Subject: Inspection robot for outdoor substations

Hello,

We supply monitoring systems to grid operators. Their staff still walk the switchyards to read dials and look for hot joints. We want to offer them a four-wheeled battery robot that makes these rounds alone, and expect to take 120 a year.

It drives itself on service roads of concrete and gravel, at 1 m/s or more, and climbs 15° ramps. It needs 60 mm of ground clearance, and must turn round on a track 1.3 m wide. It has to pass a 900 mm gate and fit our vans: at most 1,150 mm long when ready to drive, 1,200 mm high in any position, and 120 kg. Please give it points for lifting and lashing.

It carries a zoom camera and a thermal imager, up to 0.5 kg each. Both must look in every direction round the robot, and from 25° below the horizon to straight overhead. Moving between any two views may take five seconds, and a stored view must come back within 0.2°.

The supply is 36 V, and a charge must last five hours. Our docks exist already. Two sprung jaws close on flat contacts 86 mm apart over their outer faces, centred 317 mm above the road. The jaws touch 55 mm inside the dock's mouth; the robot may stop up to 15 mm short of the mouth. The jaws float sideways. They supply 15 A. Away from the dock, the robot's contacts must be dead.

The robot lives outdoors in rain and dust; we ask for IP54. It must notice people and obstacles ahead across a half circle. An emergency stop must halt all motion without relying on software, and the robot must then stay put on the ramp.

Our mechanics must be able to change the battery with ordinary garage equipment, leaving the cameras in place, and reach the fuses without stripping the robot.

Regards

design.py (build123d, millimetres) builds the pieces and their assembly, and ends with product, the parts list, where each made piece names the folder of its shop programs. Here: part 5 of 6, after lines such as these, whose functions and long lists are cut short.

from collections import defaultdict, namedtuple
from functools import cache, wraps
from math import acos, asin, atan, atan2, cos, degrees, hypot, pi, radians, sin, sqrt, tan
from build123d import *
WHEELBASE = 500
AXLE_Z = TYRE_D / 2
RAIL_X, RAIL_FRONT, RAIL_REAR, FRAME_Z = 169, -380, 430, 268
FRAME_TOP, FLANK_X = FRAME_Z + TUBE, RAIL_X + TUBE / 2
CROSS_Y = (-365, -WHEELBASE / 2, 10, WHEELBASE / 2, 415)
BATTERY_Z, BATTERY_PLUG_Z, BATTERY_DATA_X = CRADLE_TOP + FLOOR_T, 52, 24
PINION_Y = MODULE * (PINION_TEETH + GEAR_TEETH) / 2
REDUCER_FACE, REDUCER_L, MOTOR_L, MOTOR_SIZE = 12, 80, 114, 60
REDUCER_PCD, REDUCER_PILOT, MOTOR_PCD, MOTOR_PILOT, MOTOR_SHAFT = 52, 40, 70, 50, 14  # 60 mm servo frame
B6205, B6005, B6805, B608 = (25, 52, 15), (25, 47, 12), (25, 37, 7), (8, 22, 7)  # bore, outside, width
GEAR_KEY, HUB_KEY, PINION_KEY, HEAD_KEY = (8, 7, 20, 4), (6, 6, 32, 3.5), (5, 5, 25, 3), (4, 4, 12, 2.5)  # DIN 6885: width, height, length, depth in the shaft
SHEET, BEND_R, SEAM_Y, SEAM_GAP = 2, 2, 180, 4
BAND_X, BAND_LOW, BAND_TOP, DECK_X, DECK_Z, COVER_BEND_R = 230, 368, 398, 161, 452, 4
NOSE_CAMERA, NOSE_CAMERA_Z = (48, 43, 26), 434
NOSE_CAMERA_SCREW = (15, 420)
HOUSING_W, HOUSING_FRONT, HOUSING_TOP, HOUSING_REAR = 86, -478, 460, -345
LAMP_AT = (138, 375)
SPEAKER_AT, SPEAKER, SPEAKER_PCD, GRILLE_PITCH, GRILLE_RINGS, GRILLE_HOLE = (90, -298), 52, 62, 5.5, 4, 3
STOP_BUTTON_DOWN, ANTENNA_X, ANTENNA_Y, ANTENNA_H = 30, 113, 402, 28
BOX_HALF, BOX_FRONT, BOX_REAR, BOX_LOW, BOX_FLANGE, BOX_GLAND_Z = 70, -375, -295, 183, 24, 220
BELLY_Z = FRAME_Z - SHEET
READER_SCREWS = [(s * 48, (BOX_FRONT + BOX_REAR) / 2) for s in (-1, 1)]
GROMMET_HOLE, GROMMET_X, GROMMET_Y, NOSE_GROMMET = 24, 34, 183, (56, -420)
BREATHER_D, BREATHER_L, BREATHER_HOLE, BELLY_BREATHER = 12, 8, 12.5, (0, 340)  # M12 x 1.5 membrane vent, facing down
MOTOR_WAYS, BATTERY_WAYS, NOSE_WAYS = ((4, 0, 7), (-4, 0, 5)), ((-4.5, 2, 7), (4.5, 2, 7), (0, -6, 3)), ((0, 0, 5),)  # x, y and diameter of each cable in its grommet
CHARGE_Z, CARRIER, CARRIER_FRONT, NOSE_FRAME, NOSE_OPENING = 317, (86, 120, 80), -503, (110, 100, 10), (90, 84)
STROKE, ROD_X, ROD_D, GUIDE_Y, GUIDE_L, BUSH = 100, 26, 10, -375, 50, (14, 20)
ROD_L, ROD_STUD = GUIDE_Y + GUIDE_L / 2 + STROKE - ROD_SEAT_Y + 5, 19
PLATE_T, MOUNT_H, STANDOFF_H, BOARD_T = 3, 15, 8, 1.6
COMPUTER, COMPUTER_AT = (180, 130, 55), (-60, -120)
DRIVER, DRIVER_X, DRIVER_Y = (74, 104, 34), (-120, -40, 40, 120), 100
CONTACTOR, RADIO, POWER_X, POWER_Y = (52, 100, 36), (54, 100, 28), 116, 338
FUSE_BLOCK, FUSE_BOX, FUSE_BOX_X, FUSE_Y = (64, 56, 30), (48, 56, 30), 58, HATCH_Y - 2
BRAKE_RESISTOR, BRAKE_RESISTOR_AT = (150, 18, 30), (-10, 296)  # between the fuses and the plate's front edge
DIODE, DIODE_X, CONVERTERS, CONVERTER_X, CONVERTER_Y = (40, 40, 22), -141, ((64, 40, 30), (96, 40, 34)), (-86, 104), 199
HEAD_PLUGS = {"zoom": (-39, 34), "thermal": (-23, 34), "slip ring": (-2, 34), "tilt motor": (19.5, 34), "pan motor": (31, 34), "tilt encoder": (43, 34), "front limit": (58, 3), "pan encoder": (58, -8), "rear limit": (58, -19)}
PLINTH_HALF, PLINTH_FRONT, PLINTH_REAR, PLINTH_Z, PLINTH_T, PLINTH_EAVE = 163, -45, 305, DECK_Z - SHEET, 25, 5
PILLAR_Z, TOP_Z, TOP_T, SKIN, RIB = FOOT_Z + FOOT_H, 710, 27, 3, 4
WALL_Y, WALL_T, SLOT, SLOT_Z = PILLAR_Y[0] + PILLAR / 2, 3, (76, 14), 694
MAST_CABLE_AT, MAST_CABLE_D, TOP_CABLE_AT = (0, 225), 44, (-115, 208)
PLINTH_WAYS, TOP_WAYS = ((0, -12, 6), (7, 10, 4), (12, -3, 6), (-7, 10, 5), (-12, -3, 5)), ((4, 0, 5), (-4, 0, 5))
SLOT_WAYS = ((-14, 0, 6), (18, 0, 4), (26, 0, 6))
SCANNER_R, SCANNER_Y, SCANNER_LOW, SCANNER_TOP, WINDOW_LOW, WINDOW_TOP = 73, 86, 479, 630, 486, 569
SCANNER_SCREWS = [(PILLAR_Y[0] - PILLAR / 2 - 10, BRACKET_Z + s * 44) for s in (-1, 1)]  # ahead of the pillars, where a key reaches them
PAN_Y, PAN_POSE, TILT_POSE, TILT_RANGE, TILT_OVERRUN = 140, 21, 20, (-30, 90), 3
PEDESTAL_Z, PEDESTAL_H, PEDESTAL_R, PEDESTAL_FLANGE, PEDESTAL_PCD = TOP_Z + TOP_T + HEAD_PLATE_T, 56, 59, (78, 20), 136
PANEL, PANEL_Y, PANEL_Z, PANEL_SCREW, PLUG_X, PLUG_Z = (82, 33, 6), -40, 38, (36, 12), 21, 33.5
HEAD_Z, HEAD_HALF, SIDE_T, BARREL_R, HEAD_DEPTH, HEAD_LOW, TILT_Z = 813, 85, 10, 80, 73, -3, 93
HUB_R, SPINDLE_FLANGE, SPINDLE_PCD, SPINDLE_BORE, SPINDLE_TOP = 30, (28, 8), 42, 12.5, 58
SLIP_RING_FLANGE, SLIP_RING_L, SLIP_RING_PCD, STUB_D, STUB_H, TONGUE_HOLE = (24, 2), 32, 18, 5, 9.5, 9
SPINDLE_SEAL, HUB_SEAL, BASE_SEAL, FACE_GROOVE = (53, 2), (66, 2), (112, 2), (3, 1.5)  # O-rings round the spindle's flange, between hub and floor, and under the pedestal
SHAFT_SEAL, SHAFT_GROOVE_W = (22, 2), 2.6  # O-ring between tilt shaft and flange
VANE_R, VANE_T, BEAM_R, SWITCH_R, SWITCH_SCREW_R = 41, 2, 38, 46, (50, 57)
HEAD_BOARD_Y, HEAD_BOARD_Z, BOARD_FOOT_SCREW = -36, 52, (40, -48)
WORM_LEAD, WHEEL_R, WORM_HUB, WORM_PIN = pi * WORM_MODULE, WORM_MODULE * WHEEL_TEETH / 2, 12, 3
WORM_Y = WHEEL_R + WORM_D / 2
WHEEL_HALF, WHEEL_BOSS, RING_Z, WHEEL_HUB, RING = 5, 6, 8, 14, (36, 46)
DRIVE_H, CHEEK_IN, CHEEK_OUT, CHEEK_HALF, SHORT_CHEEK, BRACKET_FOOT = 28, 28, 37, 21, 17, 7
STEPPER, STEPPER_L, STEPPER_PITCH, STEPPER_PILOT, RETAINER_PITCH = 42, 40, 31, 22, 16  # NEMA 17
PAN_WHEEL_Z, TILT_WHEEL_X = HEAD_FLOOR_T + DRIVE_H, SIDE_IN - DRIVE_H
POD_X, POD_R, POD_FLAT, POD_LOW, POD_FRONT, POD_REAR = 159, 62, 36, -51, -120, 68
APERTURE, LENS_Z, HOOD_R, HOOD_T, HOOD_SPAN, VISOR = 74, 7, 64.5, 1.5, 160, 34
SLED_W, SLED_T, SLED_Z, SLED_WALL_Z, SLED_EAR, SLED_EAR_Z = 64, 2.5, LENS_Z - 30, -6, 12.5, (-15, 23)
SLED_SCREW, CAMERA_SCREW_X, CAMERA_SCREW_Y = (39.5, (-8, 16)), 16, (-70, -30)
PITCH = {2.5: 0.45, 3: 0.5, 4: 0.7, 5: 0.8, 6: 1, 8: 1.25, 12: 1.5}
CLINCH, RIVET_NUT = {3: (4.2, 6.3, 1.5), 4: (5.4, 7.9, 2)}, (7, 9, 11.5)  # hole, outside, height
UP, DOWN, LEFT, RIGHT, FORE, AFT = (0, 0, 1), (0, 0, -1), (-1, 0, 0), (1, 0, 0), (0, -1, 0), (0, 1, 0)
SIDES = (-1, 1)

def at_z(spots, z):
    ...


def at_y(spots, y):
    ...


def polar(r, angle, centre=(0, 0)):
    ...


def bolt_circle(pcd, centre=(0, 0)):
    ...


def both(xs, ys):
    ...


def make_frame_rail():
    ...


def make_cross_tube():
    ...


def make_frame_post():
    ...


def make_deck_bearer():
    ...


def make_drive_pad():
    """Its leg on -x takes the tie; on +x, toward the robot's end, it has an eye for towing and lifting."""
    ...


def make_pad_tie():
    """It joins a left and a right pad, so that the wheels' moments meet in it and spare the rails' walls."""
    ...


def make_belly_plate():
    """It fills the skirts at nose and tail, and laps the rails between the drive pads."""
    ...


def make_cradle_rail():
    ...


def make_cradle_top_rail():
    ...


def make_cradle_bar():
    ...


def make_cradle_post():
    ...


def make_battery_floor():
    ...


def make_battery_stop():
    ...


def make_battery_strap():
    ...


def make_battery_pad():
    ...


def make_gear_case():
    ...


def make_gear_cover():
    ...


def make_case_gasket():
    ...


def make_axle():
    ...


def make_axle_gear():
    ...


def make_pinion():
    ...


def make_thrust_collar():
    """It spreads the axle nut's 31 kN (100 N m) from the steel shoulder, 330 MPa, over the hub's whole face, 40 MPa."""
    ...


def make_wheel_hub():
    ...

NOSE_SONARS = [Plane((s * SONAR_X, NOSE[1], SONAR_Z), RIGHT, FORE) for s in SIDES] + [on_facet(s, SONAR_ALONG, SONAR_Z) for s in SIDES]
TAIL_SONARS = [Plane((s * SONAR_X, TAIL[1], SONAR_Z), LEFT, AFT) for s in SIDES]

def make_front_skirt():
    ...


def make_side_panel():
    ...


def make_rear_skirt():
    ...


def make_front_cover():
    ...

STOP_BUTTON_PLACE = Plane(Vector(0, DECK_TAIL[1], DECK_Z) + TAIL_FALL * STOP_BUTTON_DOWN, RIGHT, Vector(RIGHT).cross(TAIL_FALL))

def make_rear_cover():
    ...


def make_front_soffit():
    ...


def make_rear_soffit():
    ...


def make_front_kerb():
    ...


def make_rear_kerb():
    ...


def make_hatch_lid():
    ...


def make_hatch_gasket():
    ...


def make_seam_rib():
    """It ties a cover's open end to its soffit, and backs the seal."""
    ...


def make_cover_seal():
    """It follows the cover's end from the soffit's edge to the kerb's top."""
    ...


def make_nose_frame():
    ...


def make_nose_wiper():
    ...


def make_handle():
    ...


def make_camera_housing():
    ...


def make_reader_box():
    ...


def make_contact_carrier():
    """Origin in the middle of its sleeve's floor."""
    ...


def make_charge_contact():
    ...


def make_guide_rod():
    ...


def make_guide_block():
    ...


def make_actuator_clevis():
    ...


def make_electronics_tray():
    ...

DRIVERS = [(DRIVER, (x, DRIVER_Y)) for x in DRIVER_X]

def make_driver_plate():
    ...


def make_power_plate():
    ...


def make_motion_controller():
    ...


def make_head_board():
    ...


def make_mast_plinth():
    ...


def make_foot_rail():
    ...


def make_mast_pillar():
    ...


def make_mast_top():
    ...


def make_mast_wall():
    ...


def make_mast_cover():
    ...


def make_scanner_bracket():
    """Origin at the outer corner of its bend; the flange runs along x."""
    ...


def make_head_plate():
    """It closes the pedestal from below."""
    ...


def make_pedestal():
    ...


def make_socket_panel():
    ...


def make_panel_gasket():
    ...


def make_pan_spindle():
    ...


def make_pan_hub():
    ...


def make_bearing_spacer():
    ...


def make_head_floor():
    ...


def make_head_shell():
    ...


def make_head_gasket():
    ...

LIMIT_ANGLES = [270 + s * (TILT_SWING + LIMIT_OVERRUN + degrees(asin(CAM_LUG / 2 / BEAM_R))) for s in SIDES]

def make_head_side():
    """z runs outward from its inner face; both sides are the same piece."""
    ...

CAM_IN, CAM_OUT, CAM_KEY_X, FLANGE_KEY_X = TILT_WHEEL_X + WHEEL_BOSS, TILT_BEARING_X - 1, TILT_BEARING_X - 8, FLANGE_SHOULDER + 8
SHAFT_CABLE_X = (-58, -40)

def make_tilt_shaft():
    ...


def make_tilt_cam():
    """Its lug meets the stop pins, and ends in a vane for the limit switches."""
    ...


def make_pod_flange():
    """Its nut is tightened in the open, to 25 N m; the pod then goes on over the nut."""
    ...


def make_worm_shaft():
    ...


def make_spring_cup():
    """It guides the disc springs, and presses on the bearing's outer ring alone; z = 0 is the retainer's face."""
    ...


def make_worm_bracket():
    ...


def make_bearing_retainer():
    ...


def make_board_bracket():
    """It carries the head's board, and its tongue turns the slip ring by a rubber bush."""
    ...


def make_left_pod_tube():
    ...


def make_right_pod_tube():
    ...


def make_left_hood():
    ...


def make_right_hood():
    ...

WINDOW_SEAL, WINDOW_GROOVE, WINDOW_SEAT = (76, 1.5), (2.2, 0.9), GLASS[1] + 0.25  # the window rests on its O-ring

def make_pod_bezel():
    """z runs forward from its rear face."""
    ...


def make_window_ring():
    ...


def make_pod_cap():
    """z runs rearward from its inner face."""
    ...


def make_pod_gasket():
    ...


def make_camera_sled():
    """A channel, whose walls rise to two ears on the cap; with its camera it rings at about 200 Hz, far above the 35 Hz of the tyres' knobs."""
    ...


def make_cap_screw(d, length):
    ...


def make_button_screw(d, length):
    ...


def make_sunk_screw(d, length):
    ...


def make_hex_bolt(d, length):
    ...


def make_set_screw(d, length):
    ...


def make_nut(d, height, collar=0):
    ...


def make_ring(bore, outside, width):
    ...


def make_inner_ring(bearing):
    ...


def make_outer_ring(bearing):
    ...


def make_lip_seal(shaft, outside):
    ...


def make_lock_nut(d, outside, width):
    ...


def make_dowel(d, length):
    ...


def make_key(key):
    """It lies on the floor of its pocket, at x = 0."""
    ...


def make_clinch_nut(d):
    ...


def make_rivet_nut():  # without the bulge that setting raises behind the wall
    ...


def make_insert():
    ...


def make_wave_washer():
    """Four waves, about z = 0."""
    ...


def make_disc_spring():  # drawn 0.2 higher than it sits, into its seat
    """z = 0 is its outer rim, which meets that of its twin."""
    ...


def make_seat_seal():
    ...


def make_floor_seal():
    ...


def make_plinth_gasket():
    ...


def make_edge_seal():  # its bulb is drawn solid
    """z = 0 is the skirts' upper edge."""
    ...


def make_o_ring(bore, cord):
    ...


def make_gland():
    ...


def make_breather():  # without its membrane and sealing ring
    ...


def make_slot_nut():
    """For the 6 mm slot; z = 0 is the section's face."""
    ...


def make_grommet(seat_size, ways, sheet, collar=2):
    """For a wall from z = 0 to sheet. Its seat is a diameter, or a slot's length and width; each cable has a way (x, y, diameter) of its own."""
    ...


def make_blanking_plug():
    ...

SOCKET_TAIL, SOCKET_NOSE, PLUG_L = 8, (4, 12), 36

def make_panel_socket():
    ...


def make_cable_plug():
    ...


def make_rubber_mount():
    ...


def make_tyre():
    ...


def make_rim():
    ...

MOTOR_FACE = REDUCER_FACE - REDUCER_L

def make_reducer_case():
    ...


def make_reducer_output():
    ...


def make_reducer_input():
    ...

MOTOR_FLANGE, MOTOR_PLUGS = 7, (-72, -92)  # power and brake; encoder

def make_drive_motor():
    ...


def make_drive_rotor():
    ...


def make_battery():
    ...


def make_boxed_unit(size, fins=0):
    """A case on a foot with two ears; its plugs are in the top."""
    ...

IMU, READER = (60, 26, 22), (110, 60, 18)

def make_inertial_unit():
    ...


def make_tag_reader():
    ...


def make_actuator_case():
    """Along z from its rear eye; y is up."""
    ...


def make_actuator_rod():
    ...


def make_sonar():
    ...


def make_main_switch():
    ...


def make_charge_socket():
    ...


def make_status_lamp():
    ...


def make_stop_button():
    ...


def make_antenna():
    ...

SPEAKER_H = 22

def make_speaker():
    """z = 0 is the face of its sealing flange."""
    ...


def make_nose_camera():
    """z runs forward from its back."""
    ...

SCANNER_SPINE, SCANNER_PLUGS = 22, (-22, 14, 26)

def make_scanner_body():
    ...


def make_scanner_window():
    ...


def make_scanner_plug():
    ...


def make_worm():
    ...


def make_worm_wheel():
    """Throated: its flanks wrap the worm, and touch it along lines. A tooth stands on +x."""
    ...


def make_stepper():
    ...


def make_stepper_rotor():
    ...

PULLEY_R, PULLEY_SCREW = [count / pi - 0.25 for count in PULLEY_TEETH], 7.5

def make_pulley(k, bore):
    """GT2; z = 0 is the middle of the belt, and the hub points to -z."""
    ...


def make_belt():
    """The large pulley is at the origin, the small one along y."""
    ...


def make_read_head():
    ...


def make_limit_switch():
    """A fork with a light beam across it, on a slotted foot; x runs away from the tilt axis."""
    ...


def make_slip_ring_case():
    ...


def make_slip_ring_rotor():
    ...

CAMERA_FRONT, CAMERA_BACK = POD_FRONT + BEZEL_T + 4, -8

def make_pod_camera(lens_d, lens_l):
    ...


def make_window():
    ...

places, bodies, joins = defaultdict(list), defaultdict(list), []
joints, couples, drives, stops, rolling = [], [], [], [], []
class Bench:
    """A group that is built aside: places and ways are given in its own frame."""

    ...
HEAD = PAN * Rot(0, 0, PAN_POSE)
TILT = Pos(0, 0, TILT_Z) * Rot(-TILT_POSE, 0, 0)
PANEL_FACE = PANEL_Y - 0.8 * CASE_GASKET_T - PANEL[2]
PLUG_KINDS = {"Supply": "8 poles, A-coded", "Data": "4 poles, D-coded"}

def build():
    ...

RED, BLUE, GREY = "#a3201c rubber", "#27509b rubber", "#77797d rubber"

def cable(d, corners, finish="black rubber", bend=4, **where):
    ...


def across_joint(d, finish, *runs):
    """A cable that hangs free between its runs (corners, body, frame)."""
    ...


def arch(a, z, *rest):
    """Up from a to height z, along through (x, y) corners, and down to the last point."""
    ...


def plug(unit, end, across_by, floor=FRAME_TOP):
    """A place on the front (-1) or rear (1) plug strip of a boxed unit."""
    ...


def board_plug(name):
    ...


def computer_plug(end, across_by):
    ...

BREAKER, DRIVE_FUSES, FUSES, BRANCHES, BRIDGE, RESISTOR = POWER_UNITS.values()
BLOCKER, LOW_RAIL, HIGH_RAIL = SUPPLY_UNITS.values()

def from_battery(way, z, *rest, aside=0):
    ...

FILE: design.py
def motor_cables():
    cables, face, z = [], WHEELBASE / 2 - MOTOR_SIZE / 2 - 11, AXLE_Z + PINION_Y
    for s, outer, inner in ((-1, *DRIVERS[:2]), (1, *DRIVERS[:1:-1])):
        for (aside, _, d), finish, along, shift in zip(MOTOR_WAYS, ("black rubber", GREY), MOTOR_PLUGS, (1, -1)):
            x, through, high = s * (FLANK_X + MOTOR_FACE + along), s * (GROMMET_X + aside), 364 + 5 * shift
            front, rear = [[(x, end * face, z), (x, end * GROMMET_Y, z), (through, end * GROMMET_Y, BELLY_Z - 14), (through, end * GROMMET_Y, FRAME_Z + 2)] for end in SIDES]
            cables.append(cable(d, rear + arch(rear[-1], high, plug(inner, 1, s * 17 * shift))[1:], finish))
            cables.append(cable(d, [*front, (through, -GROMMET_Y, FRAME_TOP - 5), *arch((s * (65 + 6 * shift), -14, FRAME_TOP - 5), high, plug(outer, -1, s * (6 * shift - 8)))], finish))
    return cables


def signal_cables():
    def from_sonar(place, z, *rest):
        return cable(3, [place.from_local_coords((0, 0, -24)), *arch(place.from_local_coords((0, 0, -34)), z, *rest)], GREY)

    def from_deck(spot, length, z, *rest):
        return [(*spot, DECK_Z - length), *arch((*spot, z), z, *rest)[1:]]

    box_y, back, button = READER_SCREWS[0][1], HOUSING_FRONT + NOSE_CAMERA[2] - 1, STOP_BUTTON_PLACE.from_local_coords
    loop = [(30, box_y, BOX_LOW + SHEET + READER[2]), (30, box_y, BOX_GLAND_Z), (BOX_HALF + 22, box_y, BOX_GLAND_Z), (114, box_y, BOX_GLAND_Z), (92, -398, 228), (48, -420, 186), (2, -420, 218), (*NOSE_GROMMET, 244), (*NOSE_GROMMET, BELLY_Z - 2), (*NOSE_GROMMET, FRAME_Z + 2), (*NOSE_GROMMET, 294)]
    return [
        cable(4, arch(board_plug("drivers"), 378, (88, 36), plug(DRIVERS[3], -1, 12)), BLUE),
        *[cable(4, arch(plug(a, -1, 22), 380, plug(b, -1, -23)), BLUE) for a, b in zip(DRIVERS, DRIVERS[1:])],
        cable(3, from_battery(BATTERY_WAYS[2], 352, (0, 34), (30, -34), (152, -40), (162, -132), board_plug("battery"), aside=BATTERY_DATA_X), BLUE),
        cable(3, arch(plug(BLOCKER, 1, 7), 433, (-20, -20), board_plug("dock")), GREY),
        cable(3, from_deck(SPEAKER_AT, SHEET + SPEAKER_H, 398, computer_plug(-1, 68))),
        cable(4, arch(board_plug("computer"), 394, computer_plug(-1, 76)), BLUE),
        cable(3, arch((20, CROSS_Y[2], FRAME_TOP + IMU[2]), 345, (42, -45), board_plug("inertial")), GREY),
        cable(4, [(0, CROSS_Y[1] - 18, CHARGE_Z + 39), (0, -206, CHARGE_Z + 39), (58, -206, CHARGE_Z + 39), *arch(board_plug("actuator"), CHARGE_Z + 39, board_plug("actuator"))[2:]]),
        cable(5, loop + arch((130, -404, 294), 352, (92, -290), (92, -225), board_plug("reader")), bend=9),
        from_sonar(NOSE_SONARS[0], 334, (-70, -400), (-70, -224), (70, -224), board_plug("sonar 1")),
        from_sonar(NOSE_SONARS[2], 338, (-100, -400), (-92, -230), (78, -230), board_plug("sonar 2")),
        from_sonar(NOSE_SONARS[1], 334, (96, -300), (96, -225), board_plug("sonar 3")),
        from_sonar(NOSE_SONARS[3], 338, (100, -300), (100, -228), board_plug("sonar 4")),
        from_sonar(TAIL_SONARS[1], 340, (158, 412), (158, -80), board_plug("sonar 5")),
        from_sonar(TAIL_SONARS[0], 346, (158, 428), (158, -106), board_plug("sonar 6")),
        cable(3, from_deck(LAMP_AT, 22, 406, (158, 300), (158, -60), board_plug("lamp")), GREY),
        cable(4, [button((0, 0, -40)), *arch(button((0, 0, -56)), button((0, 0, -56)).Z, (150, 410), (150, -30), board_plug("stop"))[1:]], RED),
        cable(3, arch(board_plug("brakes"), 366, (141, -30), (141, 30), plug(DRIVERS[3], -1, 27)), RED),
        *[cable(3, arch(plug(a, -1, 27), 366, plug(b, -1, -27)), RED) for a, b in zip(DRIVERS, DRIVERS[1:])],
        cable(4, arch(plug(BREAKER, -1, -14), 422.5, (-110, 272), (144, 272), (144, -20), board_plug("coil"))),
        cable(4, [(0, back, NOSE_CAMERA_Z + 4), (0, back + 20, NOSE_CAMERA_Z + 4), *arch((0, back + 20, 0), 408, computer_plug(-1, 60))[1:]]),
        cable(5, arch(plug(BRIDGE, -1, 15), 417, (84, 272), (84, 30), computer_plug(1, 64)), BLUE),
        cable(3, from_deck((-ANTENNA_X, ANTENNA_Y), 14, 424, (96, ANTENNA_Y), plug(BRIDGE, 1, -4))),
        cable(3, from_deck((ANTENNA_X, ANTENNA_Y), 14, 420, plug(BRIDGE, 1, 8))),
    ]


def mast_cables():
    def down_mast(way, z, *rest):
        spot = (MAST_CABLE_AT[0] + way[0], MAST_CABLE_AT[1] + way[1])
        return [(*spot, 560), *arch((*spot, PLINTH_Z + 14), z, *rest)]

    def from_scanner(k, rest):
        top, x = (SCANNER_PLUGS[k], SCANNER_Y + 30, SCANNER_TOP + 14), SLOT_WAYS[k][0]
        return [top, (*top[:2], top[2] + 12), (x, top[1] + 4, SLOT_Z), (x, 205, SLOT_Z), *rest]

    def in_pedestal(s):
        z = PEDESTAL_Z + PLUG_Z
        return [(s * 2.7, PAN_Y, HEAD_Z + SPINDLE_TOP - SLIP_RING_L), (s * 2.7, PAN_Y, z), (s * PLUG_X, PAN_Y - 15, z), (s * PLUG_X, PAN_Y + PANEL_FACE + SOCKET_TAIL, z)]

    def from_plug(s, loop, rest):
        end, spot = (s * PLUG_X, PAN_Y + PANEL_FACE - PLUG_L, PEDESTAL_Z + PLUG_Z), (TOP_CABLE_AT[0] + TOP_WAYS[s > 0][0], TOP_CABLE_AT[1])
        return [end, *loop, *[(*spot, z) for z in (loop[-1][2], TOP_Z + TOP_T + 2, 650 - 8 * s)], *rest]

    return [
        cable(6, from_scanner(0, down_mast(PLINTH_WAYS[0], 425, (-10, 100), (58, -30), board_plug("scanner")))),
        cable(4, from_scanner(1, down_mast(PLINTH_WAYS[1], 412, plug(BRANCHES, -1, 4))), "#6e2024 rubber"),
        cable(6, from_scanner(2, down_mast(PLINTH_WAYS[2], 428, (80, 284), plug(BRIDGE, -1, 0)))),
        *[cable(5, in_pedestal(s)) for s in SIDES],
        cable(5, from_plug(-1, [(-PLUG_X, 32, 777), (-88, 44, 782), (-111, 92, 783)], down_mast(PLINTH_WAYS[4], 418, (-30, 90), (-10, -70), board_plug("head"))), bend=8),
        cable(5, from_plug(1, [(PLUG_X, 30, 776), (-10, 14, 762), (-60, 24, 754), (-119, 62, 772)], down_mast(PLINTH_WAYS[3], 434, (-7, 286), (60, 298), plug(BRIDGE, -1, -12))), bend=8),
    ]


def head_cables():
    y, on_head = HEAD_BOARD_Y - STANDOFF_H - BOARD_T - 2.5, {"body": "head", "frame": HEAD}

    def socket(name):
        return (HEAD_PLUGS[name][0], y, HEAD_BOARD_Z + HEAD_PLUGS[name][1])

    def from_above(name, z, *corners):
        return [*corners, (socket(name)[0], y, z), socket(name)]

    def from_side(name, *corners):
        return [*corners, (corners[-1][0], y, socket(name)[2]), socket(name)]

    def to_camera(s, name):
        x = sum(SHAFT_CABLE_X) / 2 + 4 * s
        pod = [(x, 0, 16), (x, 0, 0), (s * (POD_X - 16), 0, 0), (s * (POD_X - 16), 30, 0), (s * (POD_X + 12), 30, 0), (s * (POD_X + 12), CAMERA_BACK, 0)]
        return across_joint(4, BLUE, ([socket(name), Vector(socket(name)) + Vector(0, 0, 36)], "head", HEAD), (pod, "pods", HEAD * TILT))

    limits = [[(CAM_OUT - 1.5, *polar(r, a, (0, TILT_Z))) for r in (SWITCH_R, SWITCH_R + 12)] for a in LIMIT_ANGLES]
    read_x, read_z, low = TILT_WHEEL_X - SHORT_CHEEK - 1.5, PAN_WHEEL_Z + SHORT_CHEEK + 1.5, socket("rear limit")[2]
    from_ring = from_above("slip ring", 98, (0, 0, SPINDLE_TOP + STUB_H), (0, 0, 76), (0, -27, 76), (0, -27, 98))
    return [
        *[cable(2.4, [Vector(p) + Vector(s * 1.25, 0, 0) for p in from_ring], finish, **on_head) for s, finish in ((-1, BLUE), (1, GREY))],
        cable(4, from_above("tilt motor", 124, (socket("tilt motor")[0], CHEEK_IN - STEPPER_L, 124)), **on_head),
        cable(4, from_above("pan motor", 99, (STEPPER_L - CHEEK_IN, WORM_Y, 70), (28, WORM_Y, 70), (28, -22, 70), (28, -22, 99)), **on_head),
        cable(3, from_above("tilt encoder", 100, (read_x, -CHEEK_OUT, 126), (read_x, y, 126)), GREY, **on_head),
        cable(3, from_side("pan encoder", (25, 10, read_z), (25, -24, read_z), (68, -24, read_z)), GREY, **on_head),
        cable(2.5, from_side("front limit", *limits[0]), GREY, **on_head),
        cable(2.5, from_side("rear limit", *limits[1], (*limits[1][1][:2], low)), GREY, **on_head),
        to_camera(-1, "zoom"), to_camera(1, "thermal"),
    ]


# ---------------------------------------------------------------- materials and bought parts

WHITE, SILVER, BLACK = "#f1f1ea paint", "aluminium", "black plastic"
PLATE, FORMED, SECTION, STAINLESS = "aluminium 6061-T6", "aluminium 5052-H32", "aluminium 6063-T6", "stainless steel 303"

MADE = [
    (PLATE, SILVER, ["Gear case", "Gear cover", "Wheel hub", "Guide block", "Actuator clevis", "Bearing spacer", "Worm bracket", "Tilt cam"]),
    (PLATE, WHITE, ["Frame rail", "Cross tube", "Frame post", "Deck bearer", "Drive pad", "Pad tie", "Nose frame", "Handle", "Hatch lid", "Mast plinth", "Foot rail", "Mast top", "Head plate", "Pedestal", "Socket panel",
                    "Pan hub", "Head floor", "Head side", "Pod flange", "Pod bezel", "Pod cap"]),
    (FORMED, SILVER, ["Battery strap", "Electronics tray", "Driver plate", "Power plate", "Board bracket", "Window ring", "Camera sled"]),
    (FORMED, WHITE, ["Belly plate", "Front skirt", "Side panel", "Rear skirt", "Front cover", "Rear cover", "Front soffit", "Rear soffit", "Front kerb", "Rear kerb", "Seam rib", "Reader box", "Mast wall", "Mast cover",
                     "Scanner bracket", "Left hood", "Right hood"]),
    (SECTION, SILVER, ["Cradle rail", "Cradle bar", "Cradle post", "Cradle top rail"]),
    (SECTION, WHITE, ["Mast pillar", "Head shell", "Left pod tube", "Right pod tube"]),
    (STAINLESS, "stainless steel", ["Guide rod", "Pan spindle", "Tilt shaft", "Spring cup"]),
    ("stainless spring steel 301", "stainless steel", ["Bearing retainer"]),
    ("alloy steel 42CrMo4", "zinc steel", ["Axle", "Thrust collar"]),
    ("alloy steel 42CrMo4", "steel", ["Worm shaft"]),
    ("case-hardening steel 16MnCr5", "steel", ["Axle gear", "Pinion"]),
    ("copper", "nickel", ["Charge contact"]),
    ("phenolic laminate", "#6b4f33 plastic", ["Battery floor", "Battery stop"]),
    ("acetal (POM)", "#efe8c8 plastic", ["Contact carrier"]),
    ("PA12", WHITE, ["Camera housing"]),
    ("rubber NBR", "black rubber", ["Case gasket"]),
    ("rubber EPDM", "black rubber", ["Head gasket", "Pod gasket", "Panel gasket", "Nose wiper"]),
    ("foam", "black rubber", ["Cover seal", "Hatch gasket", "Battery pad"]),  # closed-cell EPDM
    ("FR4", "green plastic", ["Motion controller", "Head board"]),
]
MATERIALS = {name: material for material, _, names in MADE for name in names}
SCREW_KINDS = {"Cap screw": ("ISO4762", "stainless steel"), "Black screw": ("ISO4762", "blackened steel"), "Button screw": ("ISO7380", "stainless steel"),
               "Sunk screw": ("ISO10642", "stainless steel"), "White screw": ("ISO10642", WHITE), "Set screw": ("ISO4026", "blackened steel"), "Wheel bolt": ("ISO4017", "zinc steel")}

def thread(male, d, start, end, pitch=None):
    return {"male": male, "d": d, "pitch": pitch or PITCH[d], "from": list(start), "to": list(end)}


def tapped(d, spots, way, depth):
    return [thread(False, d, p, Vector(p) + Vector(way) * depth) for p in spots]


def bought(name, material, finish, grams, threads=None):
    return {"bought": name, "material": material, "finish": finish, "grams": grams, **({"threads": threads} if threads else {})}


def axial(male, d, z0, z1, pitch=None):
    return [thread(male, d, (0, 0, z0), (0, 0, z1), pitch)]


WHEEL_UNIT, REDUCER_UNIT = "wheel 12x5.00-6: knobby tyre on a pressed steel rim", "planetary reducer 60 mm, 20:1, 44 N m, with clamp hub"
SERVO_UNIT, STEPPER_UNIT = "servo motor 36 V 250 W 3000 rpm, with 24 V brake, hand release and 2500 line encoder", "stepper motor NEMA 17, 1.2 A, 0.4 N m"
ACTUATOR_UNIT, SCANNER_UNIT = "linear actuator 12 V 15 W, 150 N, 100 mm, self-locking, with end switches and position potentiometer", "laser scanner 24 V 22 W, 190 degrees, 80 m"
SLIP_RING_UNIT = "capsule slip ring 12.4 mm, 12 ways 2 A, for Ethernet"
BOUGHT = {
    "Tyre": bought(WHEEL_UNIT, "rubber NR", "#2e2f33 rubber", 1400),
    "Rim": bought(WHEEL_UNIT, "steel", "#b9bcc0 paint", 950),
    "Reducer case": bought(REDUCER_UNIT, "aluminium", BLACK, 600, tapped(5, at_z(bolt_circle(REDUCER_PCD), REDUCER_FACE), DOWN, 10) + tapped(4, at_z(bolt_circle(MOTOR_PCD), MOTOR_FACE), UP, 11)),
    "Reducer output": bought(REDUCER_UNIT, "steel", "steel", 420),
    "Reducer input": bought(REDUCER_UNIT, "steel", "steel", 70),
    "Drive motor": bought(SERVO_UNIT, "aluminium", BLACK, 1030),
    "Drive rotor": bought(SERVO_UNIT, "steel", "steel", 380),
    "Battery": bought("LiFePO4 battery 36 V 50 Ah in a flame-retardant box, with protection that refuses charge below 0 degrees C, 200 W heating mat fed only by the charger, balancing, thermistor and charge gauge on RS-485", "ABS V0", BLACK, 17000),
    "Computer": bought("fanless computer 24 V 25 W", "aluminium", "dark grey paint", 1300),
    "Servo driver": bought("servo driver 36 V 10 A, 25 A peak, CAN, with safe torque off and a brake output that switches an outside 24 V", "aluminium", BLACK, 280),
    "Charge diode": bought("ideal diode module 60 V 30 A, with fused sense output", "aluminium", BLACK, 50),
    "Drive contactor": bought("two-pole DC contactor 100 A, 12 V 4 W coil", "PBT-GF30 V0", BLACK, 300),
    "Brake resistor": bought("brake resistor 4 ohm 100 W in an aluminium case, with chopper that cuts in at 48 V", "aluminium", SILVER, 200),
    "Fuse block": bought("fuse block with 60 A main fuse and six ways", "PBT-GF30 V0", "dark grey plastic", 160),
    "Driver fuse box": bought("blade fuse box 58 V with return bar, five fuses 15 A", "PBT-GF30 V0", "dark grey plastic", 90),
    "Branch fuse box": bought("blade fuse box 58 V with return bar, fuses 3, 2, 2, 2, 1 and 1 A", "PBT-GF30 V0", "dark grey plastic", 90),
    "Converter 24 V": bought("DC-DC converter 36 V to 24 V, 10 A, with remote on", "aluminium", SILVER, 280),
    "Converter 12 V": bought("DC-DC converter 36 V to 12 V, 5 A, with remote on", "aluminium", SILVER, 240),
    "Radio bridge": bought("radio bridge 5.8 GHz, 24 V 8 W, with five-port Ethernet switch", "aluminium", "light grey paint", 220),
    "Inertial unit": bought("inertial unit 12 V 0.5 W", "aluminium", "#d9711c paint", 70),
    "Tag reader": bought("RFID tag reader 12 V 2 W", "ABS", "dark grey plastic", 160, tapped(4, [(x, 0, 0) for x, _ in READER_SCREWS], UP, 9)),
    "Actuator case": bought(ACTUATOR_UNIT, "aluminium", SILVER, 650),
    "Actuator rod": bought(ACTUATOR_UNIT, "stainless steel", "stainless steel", 110),
    "Ultrasonic sensor": bought("ultrasonic sensor M18, 12 V 0.3 W", "PBT-GF30", BLACK, 22, axial(True, 18, 0, -16, 1)),
    "Main switch": bought("sealed rocker switch 16 A, snap-in", "PA6", "#8c1626 plastic", 14),
    "Charge socket": bought("flange socket 2 poles 25 A, with screw cap", "zinc", "chrome", 70),
    "Status lamp": bought("signal lamp 12 V 1 W, M22", "PC", "#6fbf9a plastic", 45, axial(True, 22, 0, -22, 1)),
    "Stop button": bought("latching stop button 22 mm, two break contacts 3 A DC", "PA6", "#c0281e plastic", 55, axial(True, 22, 0, -14, 1)),
    "Antenna": bought("low-profile antenna 5.8 GHz, M12 foot", "ASA", "light grey plastic", 30, axial(True, 12, 0, -14)),
    "Nose camera": bought("driving camera USB 5 V 2 W, sealed", "aluminium", "#3a3a3e paint", 90, tapped(3, [(s * NOSE_CAMERA_SCREW[0], NOSE_CAMERA_SCREW[1] - NOSE_CAMERA_Z, 0) for s in SIDES], UP, 7)),
    "Speaker": bought("waterproof USB speaker 5 V 3 W, with sealing flange", "ASA", BLACK, 60, tapped(3, at_z(bolt_circle(SPEAKER_PCD), 0), DOWN, 4)),
    "Scanner body": bought(SCANNER_UNIT, "aluminium", "#d8d7cb paint", 2700, [t for s in SIDES for t in tapped(6, [(s * SCANNER_R, y - SCANNER_Y, z) for y, z in SCANNER_SCREWS], (-s, 0, 0), 11)]),
    "Scanner window": bought(SCANNER_UNIT, "PC", "#202022 plastic", 700),
    "Scanner plug": bought(SCANNER_UNIT, "PBT-GF30", BLACK, 20),
    "Stepper": bought(STEPPER_UNIT, "steel", BLACK, 220, tapped(3, at_z(bolt_circle(STEPPER_PITCH * sqrt(2)), 0), DOWN, 4.5)),
    "Stepper rotor": bought(STEPPER_UNIT, "steel", "steel", 70),
    "Worm": bought("worm of a matched set 50:1 for 40 mm centres, case-hardened and ground, bore 8", "case-hardening steel 16MnCr5", "steel", 48),
    "Worm wheel": bought("throated worm wheel of a matched set 50:1 for 40 mm centres, CuSn12, bore 25 with keyway", "phosphor bronze", "bronze", 280),
    "Motor pulley": bought("GT2 pulley 16 teeth, bore 5", "aluminium", SILVER, 5, [thread(False, 3, (6.5, 0, -PULLEY_SCREW), (2.5, 0, -PULLEY_SCREW))]),
    "Worm pulley": bought("GT2 pulley 32 teeth, bore 8", "aluminium", SILVER, 10, [thread(False, 3, (8, 0, -PULLEY_SCREW), (4, 0, -PULLEY_SCREW))]),
    "Toothed belt": bought("toothed belt GT2 140 x 6", "rubber CR", "black rubber", 2),
    "Encoder ring": bought("magnetic encoder ring 36 x 46 x 6", "steel", "blackened steel", 25),
    "Encoder head": bought("absolute encoder read head 5 V, SSI", "PBT-GF30", BLACK, 8),
    "Limit switch": bought("slotted optical limit switch 5 V, 4 mm gap", "PBT-GF30", BLACK, 5),
    "Slip ring case": bought(SLIP_RING_UNIT, "PBT-GF30", BLACK, 10),
    "Slip ring rotor": bought(SLIP_RING_UNIT, "PBT-GF30", BLACK, 5),
    **{f"{kind} socket": bought(f"sealed panel socket M12, {code}", "brass", "nickel", 12, axial(True, 12, 0, -SOCKET_TAIL) + axial(True, 12, *SOCKET_NOSE, 1)) for kind, code in PLUG_KINDS.items()},
    **{f"{kind} plug": bought(f"moulded cable plug M12, {code}", "PBT-GF30", BLACK, 14, axial(False, 12, *SOCKET_NOSE, 1)) for kind, code in PLUG_KINDS.items()},
    "Zoom camera": bought("zoom camera block 1080p 30x, 12 V 5 W", "aluminium", "#30343c paint", 300, tapped(3, at_z(both(CAMERA_SCREW_X, CAMERA_SCREW_Y), SLED_Z), UP, 7)),
    "Thermal camera": bought("thermal camera 640 x 480, 24 degrees, 12 V 4 W", "aluminium", "#30343c paint", 420, tapped(3, at_z(both(CAMERA_SCREW_X, CAMERA_SCREW_Y), SLED_Z), UP, 7)),
    "Glass window": bought("coated glass window 82 x 5", "glass", "clear", 66),
    "Germanium window": bought("coated germanium window 82 x 5", "germanium", "#e3bdf5 plastic", 140),  # the colour of its coating; it passes heat rays, not light
    "Axle seal": bought("lip seal 25 x 40 x 7", "rubber NBR", "black rubber", 9),
    "Pan seal": bought("lip seal 30 x 47 x 7", "rubber NBR", "black rubber", 12),
    "Tilt seal": bought("lip seal 25 x 37 x 7", "rubber NBR", "black rubber", 7),
    "Guide bush": bought("sintered bronze bush 10 x 14 x 20", "sintered bronze", "bronze", 10),
    "Lock nut KM5": bought("shaft lock nut KM5, M25x1.5", "steel", "zinc steel", 25, axial(False, 25, 0, 7, 1.5)),
    "Lock nut KM4": bought("shaft lock nut KM4, M20x1", "steel", "zinc steel", 19, axial(False, 20, 0, 6, 1)),
    "Panel nut M18": bought("panel nut M18x1", "PA6", BLACK, 2, axial(False, 18, 0, 4, 1)),
    "Panel nut M22": bought("panel nut M22x1", "PA6", BLACK, 3, axial(False, 22, 0, 5, 1)),
    "Slot nut M5": bought("slot nut M5 for slot 6", "steel", "zinc steel", 3, axial(False, 5, -0.5, -5.2)),
    "Rubber mount": bought("rubber mount 16 x 15, M5 stud and M5 thread", "rubber NR", "black rubber", 9, axial(True, 5, 0, -12) + axial(False, 5, MOUNT_H, MOUNT_H - 7)),
    "Rivet nut M5": bought("countersunk rivet nut M5, knurled, for a 3 mm wall", "stainless steel", "stainless steel", 2, axial(False, 5, -4.5, -RIVET_NUT[2])),
    "Wave washer": bought("wave spring washer 31 x 36.5 x 0.4, 1.5 high, 95 N at 0.7", "spring steel", "blackened steel", 1) | {"flexible": True},
    "Disc spring": bought("disc spring DIN 2093 C 20 x 10.2 x 0.5, 1.15 high, 260 N at 0.6", "spring steel", "blackened steel", 1) | {"flexible": True},
    "Seat seal": bought("O-ring 52 x 1.5", "rubber EPDM", "black rubber", 1),
    "Floor seal": bought("O-ring cord 2 mm", "rubber EPDM", "black rubber", 1),
    "Slip ring bush": bought("grommet for a 9 mm hole in 2 mm, bore 4.6", "rubber EPDM", "black rubber", 1),
    "Plinth gasket": bought("self-adhesive strip 10 x 6, closed-cell EPDM", "foam", "black rubber", 11),
    "Edge seal": bought("push-on edge seal for 2 mm sheet, with a hollow sponge bulb 8 high, EPDM", "foam", "black rubber", 170),
    "Breather vent": bought("screw-in pressure vent M12x1.5 with PTFE membrane, IP68, 4 l/min at 70 mbar", "PA6", "light grey plastic", 2, axial(True, BREATHER_D, 0, -BREATHER_L)),
    "Blanking plug": bought("flush blanking plug for a 9 mm hole", "silicone", "#f1f1ea rubber", 1),
    # These are slit, to go round cables that have their plugs on; each cable is gripped and sealed in a bore of its own
    "Belly grommet": bought("split grommet for a 24 mm hole in 2 mm, cables 7 and 5", "rubber EPDM", "black rubber", 3),
    "Battery grommet": bought("split grommet for a 24 mm hole in 2 mm, cables 7, 7 and 3", "rubber EPDM", "black rubber", 3),
    "Nose grommet": bought("split grommet for a 24 mm hole in 2 mm, cable 5", "rubber EPDM", "black rubber", 3),
    "Top grommet": bought("split grommet for a 24 mm hole in 3 mm, cables 5 and 5", "rubber EPDM", "black rubber", 4),
    "Plinth grommet": bought("split grommet with a raised collar, for a 44 mm hole in 3 mm, five cables 4 to 6", "rubber EPDM", "black rubber", 22),
    "Slot grommet": bought("split oval grommet 76 x 14, cables 6, 4 and 6", "rubber EPDM", "black rubber", 8),
    **{f"Key {w}x{h}x{length}": bought(f"parallel key DIN 6885 A {w}x{h}x{length}", "steel C45", "steel", round(w * h * length * 0.0075)) for w, h, length, _ in (GEAR_KEY, HUB_KEY, PINION_KEY, HEAD_KEY)},
    **{f"Bearing {size} {ring} ring": {"bought": f"BEARING {size}"} for size in (6205, 6005, 6805, 608) for ring in ("inner", "outer")},
    **{name: {"bought": standard} for name, standard in {"Clinch nut M3": "CLINCH M3", "Clinch nut M4": "CLINCH M4", "Standoff M3x8": "STANDOFF M3x8", "Insert M4": "INSERT M4x6", "Window seal": "ORING 76x1.5", "Shaft seal": "ORING 22x2",
                                                         "Spindle seal": "ORING 53x2", "Hub seal": "ORING 66x2", "Base seal": "ORING 112x2",
                                                         "Thin nut M12": "ISO4035 M12x1.5", "Washer M16": "ISO7089 M16", "Nylon-insert nut M6": "ISO7040 M6", "Axle nut M16": "ISO7040 M16"}.items()},
    "Cable gland": {"bought": "GLAND M12", "finish": "light grey plastic"},
}


def piece_list():
    pieces = {name: {"folder": name.lower().replace(" ", "_"), "material": material, "finish": finish} for material, finish, names in MADE for name in names} | BOUGHT
    for name in places:
        kind, _, size = name.rpartition(" ")
        if kind in SCREW_KINDS:
            pieces[name] = {"bought": f"{SCREW_KINDS[kind][0]} {size}", "finish": SCREW_KINDS[kind][1]}
        if kind == "Dowel":
            pieces[name] = {"bought": f"ISO2338 {size}"}
    pieces["Guide rod"]["threads"] = axial(True, 8, -2.5, -ROD_STUD)
    pieces["Contact carrier"]["threads"] = tapped(8, at_y(both(ROD_X, [0]), 0), FORE, ROD_STUD + 2.5)
    return pieces


if __name__ == "__main__":
    order = build()
    assembly = Compound(children=[
        *[at * make_frame_rail() for at in places["Frame rail"]],  # Frame rail
        *[at * make_cross_tube() for at in places["Cross tube"]],  # Cross tube
        *[at * make_drive_pad() for at in places["Drive pad"]],  # Drive pad
        *[at * make_pad_tie() for at in places["Pad tie"]],  # Pad tie
        *[at * make_frame_post() for at in places["Frame post"]],  # Frame post
        *[at * make_deck_bearer() for at in places["Deck bearer"]],  # Deck bearer
        *[at * make_belly_plate() for at in places["Belly plate"]],  # Belly plate
        *[at * make_reader_box() for at in places["Reader box"]],  # Reader box
        *[at * make_gear_case() for at in places["Gear case"]],  # Gear case
        *[at * make_axle() for at in places["Axle"]],  # Axle
        *[at * make_axle_gear() for at in places["Axle gear"]],  # Axle gear
        *[at * make_pinion() for at in places["Pinion"]],  # Pinion
        *[at * make_case_gasket() for at in places["Case gasket"]],  # Case gasket
        *[at * make_gear_cover() for at in places["Gear cover"]],  # Gear cover
        *[at * make_cradle_rail() for at in places["Cradle rail"]],  # Cradle rail
        *[at * make_cradle_bar() for at in places["Cradle bar"]],  # Cradle bar
        *[at * make_cradle_post() for at in places["Cradle post"]],  # Cradle post
        *[at * make_cradle_top_rail() for at in places["Cradle top rail"]],  # Cradle top rail
        *[at * make_battery_floor() for at in places["Battery floor"]],  # Battery floor
        *[at * make_battery_stop() for at in places["Battery stop"]],  # Battery stop
        *[at * make_battery_strap() for at in places["Battery strap"]],  # Battery strap
        *[at * make_battery_pad() for at in places["Battery pad"]],  # Battery pad
        *[at * make_guide_block() for at in places["Guide block"]],  # Guide block
        *[at * make_actuator_clevis() for at in places["Actuator clevis"]],  # Actuator clevis
        *[at * make_contact_carrier() for at in places["Contact carrier"]],  # Contact carrier
        *[at * make_guide_rod() for at in places["Guide rod"]],  # Guide rod
        *[at * make_charge_contact() for at in places["Charge contact"]],  # Charge contact
        *[at * make_driver_plate() for at in places["Driver plate"]],  # Driver plate
        *[at * make_power_plate() for at in places["Power plate"]],  # Power plate
        *[at * make_electronics_tray() for at in places["Electronics tray"]],  # Electronics tray
        *[at * make_motion_controller() for at in places["Motion controller"]],  # Motion controller
        *[at * make_front_skirt() for at in places["Front skirt"]],  # Front skirt
        *[at * make_nose_frame() for at in places["Nose frame"]],  # Nose frame
        *[at * make_nose_wiper() for at in places["Nose wiper"]],  # Nose wiper
        *[at * make_rear_skirt() for at in places["Rear skirt"]],  # Rear skirt
        *[at * make_side_panel() for at in places["Side panel"]],  # Side panel
        *[at * make_mast_plinth() for at in places["Mast plinth"]],  # Mast plinth
        *[at * make_foot_rail() for at in places["Foot rail"]],  # Foot rail
        *[at * make_mast_pillar() for at in places["Mast pillar"]],  # Mast pillar
        *[at * make_mast_wall() for at in places["Mast wall"]],  # Mast wall
        *[at * make_scanner_bracket() for at in places["Scanner bracket"]],  # Scanner bracket
        *[at * make_mast_top() for at in places["Mast top"]],  # Mast top
        *[at * make_head_plate() for at in places["Head plate"]],  # Head plate
        *[at * make_pedestal() for at in places["Pedestal"]],  # Pedestal
        *[at * make_socket_panel() for at in places["Socket panel"]],  # Socket panel
        *[at * make_panel_gasket() for at in places["Panel gasket"]],  # Panel gasket
        *[at * make_pan_spindle() for at in places["Pan spindle"]],  # Pan spindle
        *[at * make_pan_hub() for at in places["Pan hub"]],  # Pan hub
        *[at * make_bearing_spacer() for at in places["Bearing spacer"]],  # Bearing spacer
        *[at * make_head_floor() for at in places["Head floor"]],  # Head floor
        *[at * make_worm_bracket() for at in places["Worm bracket"]],  # Worm bracket
        *[at * make_worm_shaft() for at in places["Worm shaft"]],  # Worm shaft
        *[at * make_spring_cup() for at in places["Spring cup"]],  # Spring cup
        *[at * make_bearing_retainer() for at in places["Bearing retainer"]],  # Bearing retainer
        *[at * make_board_bracket() for at in places["Board bracket"]],  # Board bracket
        *[at * make_head_board() for at in places["Head board"]],  # Head board
        *[at * make_head_side() for at in places["Head side"]],  # Head side
        *[at * make_head_gasket() for at in places["Head gasket"]],  # Head gasket
        *[at * make_tilt_shaft() for at in places["Tilt shaft"]],  # Tilt shaft
        *[at * make_tilt_cam() for at in places["Tilt cam"]],  # Tilt cam
        *[at * make_head_shell() for at in places["Head shell"]],  # Head shell
        *[at * make_pod_flange() for at in places["Pod flange"]],  # Pod flange
        *[at * make_left_pod_tube() for at in places["Left pod tube"]],  # Left pod tube
        *[at * make_pod_bezel() for at in places["Pod bezel"]],  # Pod bezel
        *[at * make_window_ring() for at in places["Window ring"]],  # Window ring
        *[at * make_pod_gasket() for at in places["Pod gasket"]],  # Pod gasket
        *[at * make_pod_cap() for at in places["Pod cap"]],  # Pod cap
        *[at * make_camera_sled() for at in places["Camera sled"]],  # Camera sled
        *[at * make_left_hood() for at in places["Left hood"]],  # Left hood
        *[at * make_right_pod_tube() for at in places["Right pod tube"]],  # Right pod tube
        *[at * make_right_hood() for at in places["Right hood"]],  # Right hood
        *[at * make_front_cover() for at in places["Front cover"]],  # Front cover
        *[at * make_front_soffit() for at in places["Front soffit"]],  # Front soffit
        *[at * make_front_kerb() for at in places["Front kerb"]],  # Front kerb
        *[at * make_seam_rib() for at in places["Seam rib"]],  # Seam rib
        *[at * make_camera_housing() for at in places["Camera housing"]],  # Camera housing
        *[at * make_handle() for at in places["Handle"]],  # Handle
        *[at * make_cover_seal() for at in places["Cover seal"]],  # Cover seal
        *[at * make_rear_cover() for at in places["Rear cover"]],  # Rear cover
        *[at * make_rear_soffit() for at in places["Rear soffit"]],  # Rear soffit
        *[at * make_rear_kerb() for at in places["Rear kerb"]],  # Rear kerb
        *[at * make_hatch_lid() for at in places["Hatch lid"]],  # Hatch lid
        *[at * make_hatch_gasket() for at in places["Hatch gasket"]],  # Hatch gasket
        *[at * make_mast_cover() for at in places["Mast cover"]],  # Mast cover
        *[at * make_thrust_collar() for at in places["Thrust collar"]],  # Thrust collar
        *[at * make_wheel_hub() for at in places["Wheel hub"]],  # Wheel hub
        *[at * make_rivet_nut() for at in places["Rivet nut M5"]],  # Rivet nut M5
        *[at * make_clinch_nut(4) for at in places["Clinch nut M4"]],  # Clinch nut M4
        *[at * make_grommet(GROMMET_HOLE, MOTOR_WAYS, SHEET) for at in places["Belly grommet"]],  # Belly grommet
        *[at * make_grommet(GROMMET_HOLE, BATTERY_WAYS, SHEET) for at in places["Battery grommet"]],  # Battery grommet
        *[at * make_grommet(GROMMET_HOLE, NOSE_WAYS, SHEET) for at in places["Nose grommet"]],  # Nose grommet
        *[at * make_tag_reader() for at in places["Tag reader"]],  # Tag reader
        *[at * make_gland() for at in places["Cable gland"]],  # Cable gland
        *[at * make_breather() for at in places["Breather vent"]],  # Breather vent
        *[at * make_nut(12, 6) for at in places["Thin nut M12"]],  # Thin nut M12
        *[at * make_reducer_case() for at in places["Reducer case"]],  # Reducer case
        *[at * make_reducer_output() for at in places["Reducer output"]],  # Reducer output
        *[at * make_reducer_input() for at in places["Reducer input"]],  # Reducer input
        *[at * make_key(PINION_KEY) for at in places["Key 5x5x25"]],  # Key 5x5x25
        *[at * make_inner_ring(B6205) for at in places["Bearing 6205 inner ring"]],  # Bearing 6205 inner ring
        *[at * make_outer_ring(B6205) for at in places["Bearing 6205 outer ring"]],  # Bearing 6205 outer ring
        *[at * make_key(GEAR_KEY) for at in places["Key 8x7x20"]],  # Key 8x7x20
        *[at * make_inner_ring(B6005) for at in places["Bearing 6005 inner ring"]],  # Bearing 6005 inner ring
        *[at * make_outer_ring(B6005) for at in places["Bearing 6005 outer ring"]],  # Bearing 6005 outer ring
        *[at * make_lip_seal(25, 40) for at in places["Axle seal"]],  # Axle seal
        *[at * make_drive_motor() for at in places["Drive motor"]],  # Drive motor
        *[at * make_drive_rotor() for at in places["Drive rotor"]],  # Drive rotor
        *[at * make_slot_nut() for at in places["Slot nut M5"]],  # Slot nut M5
        *[at * make_battery() for at in places["Battery"]],  # Battery
        *[at * make_ring(ROD_D, *BUSH) for at in places["Guide bush"]],  # Guide bush
        *[at * make_actuator_case() for at in places["Actuator case"]],  # Actuator case
        *[at * make_actuator_rod() for at in places["Actuator rod"]],  # Actuator rod
        *[at * make_nut(6, 5.2, 1.8) for at in places["Nylon-insert nut M6"]],  # Nylon-insert nut M6
        *[at * make_inertial_unit() for at in places["Inertial unit"]],  # Inertial unit
        *[at * make_boxed_unit(DRIVER, 7) for at in places["Servo driver"]],  # Servo driver
        *[at * make_boxed_unit(DIODE) for at in places["Charge diode"]],  # Charge diode
        *[at * make_boxed_unit(FUSE_BOX) for at in places["Driver fuse box"]],  # Driver fuse box
        *[at * make_boxed_unit(FUSE_BOX) for at in places["Branch fuse box"]],  # Branch fuse box
        *[at * make_boxed_unit(CONVERTERS[0]) for at in places["Converter 12 V"]],  # Converter 12 V
        *[at * make_boxed_unit(FUSE_BLOCK) for at in places["Fuse block"]],  # Fuse block
        *[at * make_boxed_unit(CONTACTOR) for at in places["Drive contactor"]],  # Drive contactor
        *[at * make_boxed_unit(CONVERTERS[1]) for at in places["Converter 24 V"]],  # Converter 24 V
        *[at * make_boxed_unit(RADIO) for at in places["Radio bridge"]],  # Radio bridge
        *[at * make_boxed_unit(BRAKE_RESISTOR) for at in places["Brake resistor"]],  # Brake resistor
        *[at * make_rubber_mount() for at in places["Rubber mount"]],  # Rubber mount
        *[at * make_ring(3, 4.2, STANDOFF_H) for at in places["Standoff M3x8"]],  # Standoff M3x8
        *[at * make_boxed_unit(COMPUTER, 18) for at in places["Computer"]],  # Computer
        *[at * make_clinch_nut(3) for at in places["Clinch nut M3"]],  # Clinch nut M3
        *[at * make_sonar() for at in places["Ultrasonic sensor"]],  # Ultrasonic sensor
        *[at * make_nut(18, 4) for at in places["Panel nut M18"]],  # Panel nut M18
        *[at * make_main_switch() for at in places["Main switch"]],  # Main switch
        *[at * make_charge_socket() for at in places["Charge socket"]],  # Charge socket
        *[at * make_grommet(MAST_CABLE_D, PLINTH_WAYS, SKIN, 7) for at in places["Plinth grommet"]],  # Plinth grommet
        *[at * make_grommet(SLOT, SLOT_WAYS, WALL_T) for at in places["Slot grommet"]],  # Slot grommet
        *[at * make_scanner_body() for at in places["Scanner body"]],  # Scanner body
        *[at * make_scanner_window() for at in places["Scanner window"]],  # Scanner window
        *[at * make_scanner_plug() for at in places["Scanner plug"]],  # Scanner plug
        *[at * make_grommet(GROMMET_HOLE, TOP_WAYS, SKIN) for at in places["Top grommet"]],  # Top grommet
        *[at * make_lip_seal(30, 47) for at in places["Pan seal"]],  # Pan seal
        *[at * make_key(HEAD_KEY) for at in places["Key 4x4x12"]],  # Key 4x4x12
        *[at * make_ring(*RING, WHEEL_HUB - RING_Z) for at in places["Encoder ring"]],  # Encoder ring
        *[at * make_lock_nut(25, 38, 7) for at in places["Lock nut KM5"]],  # Lock nut KM5
        *[at * make_slip_ring_case() for at in places["Slip ring case"]],  # Slip ring case
        *[at * make_slip_ring_rotor() for at in places["Slip ring rotor"]],  # Slip ring rotor
        *[at * make_panel_socket() for at in places["Supply socket"]],  # Supply socket
        *[at * make_panel_socket() for at in places["Data socket"]],  # Data socket
        *[at * make_cable_plug() for at in places["Supply plug"]],  # Supply plug
        *[at * make_cable_plug() for at in places["Data plug"]],  # Data plug
        *[at * make_worm_wheel() for at in places["Worm wheel"]],  # Worm wheel
        *[at * make_worm() for at in places["Worm"]],  # Worm
        *[at * make_disc_spring() for at in places["Disc spring"]],  # Disc spring
        *[at * make_inner_ring(B608) for at in places["Bearing 608 inner ring"]],  # Bearing 608 inner ring
        *[at * make_outer_ring(B608) for at in places["Bearing 608 outer ring"]],  # Bearing 608 outer ring
        *[at * make_pulley(1, 8) for at in places["Worm pulley"]],  # Worm pulley
        *[at * make_stepper() for at in places["Stepper"]],  # Stepper
        *[at * make_stepper_rotor() for at in places["Stepper rotor"]],  # Stepper rotor
        *[at * make_pulley(0, 5) for at in places["Motor pulley"]],  # Motor pulley
        *[at * make_belt() for at in places["Toothed belt"]],  # Toothed belt
        *[at * make_read_head() for at in places["Encoder head"]],  # Encoder head
        *[at * make_grommet(TONGUE_HOLE, ((0, 0, 4.6),), SHEET) for at in places["Slip ring bush"]],  # Slip ring bush
        *[at * make_inner_ring(B6805) for at in places["Bearing 6805 inner ring"]],  # Bearing 6805 inner ring
        *[at * make_outer_ring(B6805) for at in places["Bearing 6805 outer ring"]],  # Bearing 6805 outer ring
        *[at * make_lip_seal(25, 37) for at in places["Tilt seal"]],  # Tilt seal
        *[at * make_limit_switch() for at in places["Limit switch"]],  # Limit switch
        *[at * make_wave_washer() for at in places["Wave washer"]],  # Wave washer
        *[at * make_floor_seal() for at in places["Floor seal"]],  # Floor seal
        *[at * make_lock_nut(20, 32, 6) for at in places["Lock nut KM4"]],  # Lock nut KM4
        *[at * make_o_ring(*SPINDLE_SEAL) for at in places["Spindle seal"]],  # Spindle seal
        *[at * make_o_ring(*HUB_SEAL) for at in places["Hub seal"]],  # Hub seal
        *[at * make_o_ring(*BASE_SEAL) for at in places["Base seal"]],  # Base seal
        *[at * make_o_ring(*SHAFT_SEAL) for at in places["Shaft seal"]],  # Shaft seal
        *[at * make_seat_seal() for at in places["Seat seal"]],  # Seat seal
        *[at * make_blanking_plug() for at in places["Blanking plug"]],  # Blanking plug
        *[at * make_o_ring(*WINDOW_SEAL) for at in places["Window seal"]],  # Window seal
        *[at * make_window() for at in places["Glass window"]],  # Glass window
        *[at * make_pod_camera(56, 20) for at in places["Zoom camera"]],  # Zoom camera
        *[at * make_window() for at in places["Germanium window"]],  # Germanium window
        *[at * make_pod_camera(66, 24) for at in places["Thermal camera"]],  # Thermal camera
        *[at * make_insert() for at in places["Insert M4"]],  # Insert M4
        *[at * make_nose_camera() for at in places["Nose camera"]],  # Nose camera
        *[at * make_speaker() for at in places["Speaker"]],  # Speaker
        *[at * make_plinth_gasket() for at in places["Plinth gasket"]],  # Plinth gasket
        *[at * make_edge_seal() for at in places["Edge seal"]],  # Edge seal
        *[at * make_status_lamp() for at in places["Status lamp"]],  # Status lamp
        *[at * make_nut(22, 5) for at in places["Panel nut M22"]],  # Panel nut M22
        *[at * make_stop_button() for at in places["Stop button"]],  # Stop button
        *[at * make_antenna() for at in places["Antenna"]],  # Antenna
        *[at * make_key(HUB_KEY) for at in places["Key 6x6x32"]],  # Key 6x6x32
        *[at * make_ring(17, 30, 3) for at in places["Washer M16"]],  # Washer M16
        *[at * make_nut(16, 14.8, 4.8) for at in places["Axle nut M16"]],  # Axle nut M16
        *[at * make_tyre() for at in places["Tyre"]],  # Tyre
        *[at * make_rim() for at in places["Rim"]],  # Rim
        *[at * make_cap_screw(5, 20) for at in places["Black screw M5x20"]],  # Black screw M5x20
        *[at * make_cap_screw(6, 40) for at in places["Black screw M6x40"]],  # Black screw M6x40
        *[at * make_cap_screw(8, 30) for at in places["Black screw M8x30"]],  # Black screw M8x30
        *[at * make_button_screw(2.5, 6) for at in places["Button screw M2.5x6"]],  # Button screw M2.5x6
        *[at * make_button_screw(3, 12) for at in places["Button screw M3x12"]],  # Button screw M3x12
        *[at * make_button_screw(3, 6) for at in places["Button screw M3x6"]],  # Button screw M3x6
        *[at * make_button_screw(3, 8) for at in places["Button screw M3x8"]],  # Button screw M3x8
        *[at * make_button_screw(4, 10) for at in places["Button screw M4x10"]],  # Button screw M4x10
        *[at * make_button_screw(4, 8) for at in places["Button screw M4x8"]],  # Button screw M4x8
        *[at * make_button_screw(5, 10) for at in places["Button screw M5x10"]],  # Button screw M5x10
        *[at * make_button_screw(5, 16) for at in places["Button screw M5x16"]],  # Button screw M5x16
        *[at * make_button_screw(5, 8) for at in places["Button screw M5x8"]],  # Button screw M5x8
        *[at * make_button_screw(6, 10) for at in places["Button screw M6x10"]],  # Button screw M6x10
        *[at * make_cap_screw(3, 10) for at in places["Cap screw M3x10"]],  # Cap screw M3x10
        *[at * make_cap_screw(3, 8) for at in places["Cap screw M3x8"]],  # Cap screw M3x8
        *[at * make_cap_screw(4, 12) for at in places["Cap screw M4x12"]],  # Cap screw M4x12
        *[at * make_cap_screw(4, 16) for at in places["Cap screw M4x16"]],  # Cap screw M4x16
        *[at * make_cap_screw(4, 8) for at in places["Cap screw M4x8"]],  # Cap screw M4x8
        *[at * make_cap_screw(5, 12) for at in places["Cap screw M5x12"]],  # Cap screw M5x12
        *[at * make_cap_screw(5, 16) for at in places["Cap screw M5x16"]],  # Cap screw M5x16
        *[at * make_cap_screw(5, 30) for at in places["Cap screw M5x30"]],  # Cap screw M5x30
        *[at * make_cap_screw(5, 45) for at in places["Cap screw M5x45"]],  # Cap screw M5x45
        *[at * make_cap_screw(6, 30) for at in places["Cap screw M6x30"]],  # Cap screw M6x30
        *[at * make_cap_screw(6, 35) for at in places["Cap screw M6x35"]],  # Cap screw M6x35
        *[at * make_cap_screw(6, 50) for at in places["Cap screw M6x50"]],  # Cap screw M6x50
        *[at * make_cap_screw(6, 55) for at in places["Cap screw M6x55"]],  # Cap screw M6x55
        *[at * make_cap_screw(5, 25) for at in places["Cap screw M5x25"]],  # Cap screw M5x25
        *[at * make_dowel(WORM_PIN, WORM_HUB) for at in places["Dowel 3x12"]],  # Dowel 3x12
        *[at * make_dowel(4, 12) for at in places["Dowel 4x12"]],  # Dowel 4x12
        *[at * make_dowel(4, 14) for at in places["Dowel 4x14"]],  # Dowel 4x14
        *[at * make_dowel(5, 16) for at in places["Dowel 5x16"]],  # Dowel 5x16
        *[at * make_dowel(6, 20) for at in places["Dowel 6x20"]],  # Dowel 6x20
        *[at * make_dowel(6, 24) for at in places["Dowel 6x24"]],  # Dowel 6x24
        *[at * make_set_screw(3, 4) for at in places["Set screw M3x4"]],  # Set screw M3x4
        *[at * make_sunk_screw(4, 12) for at in places["Sunk screw M4x12"]],  # Sunk screw M4x12
        *[at * make_sunk_screw(6, 60) for at in places["Sunk screw M6x60"]],  # Sunk screw M6x60
        *[at * make_hex_bolt(8, 16) for at in places["Wheel bolt M8x16"]],  # Wheel bolt M8x16
        *[at * make_sunk_screw(4, 20) for at in places["White screw M4x20"]],  # White screw M4x20
    ])
    product = {
        "name": "Substation inspection robot",
        "yearly": 120,
        "pieces": piece_list(),
        "bodies": dict(bodies),
        "joins": joins,
        "joints": joints,
        "stops": stops,
        "couples": couples,
        "drives": drives,
        "rolls": {"along": FORE, "wheels": rolling},

        "tools": [{"on": f"{hand} pod tube-1", "at": Bench(HEAD * TILT).point((s * POD_X, POD_FRONT, LENS_Z)), "payload_kg": 0.5} for s, hand in ((-1, "Left"), (1, "Right"))],
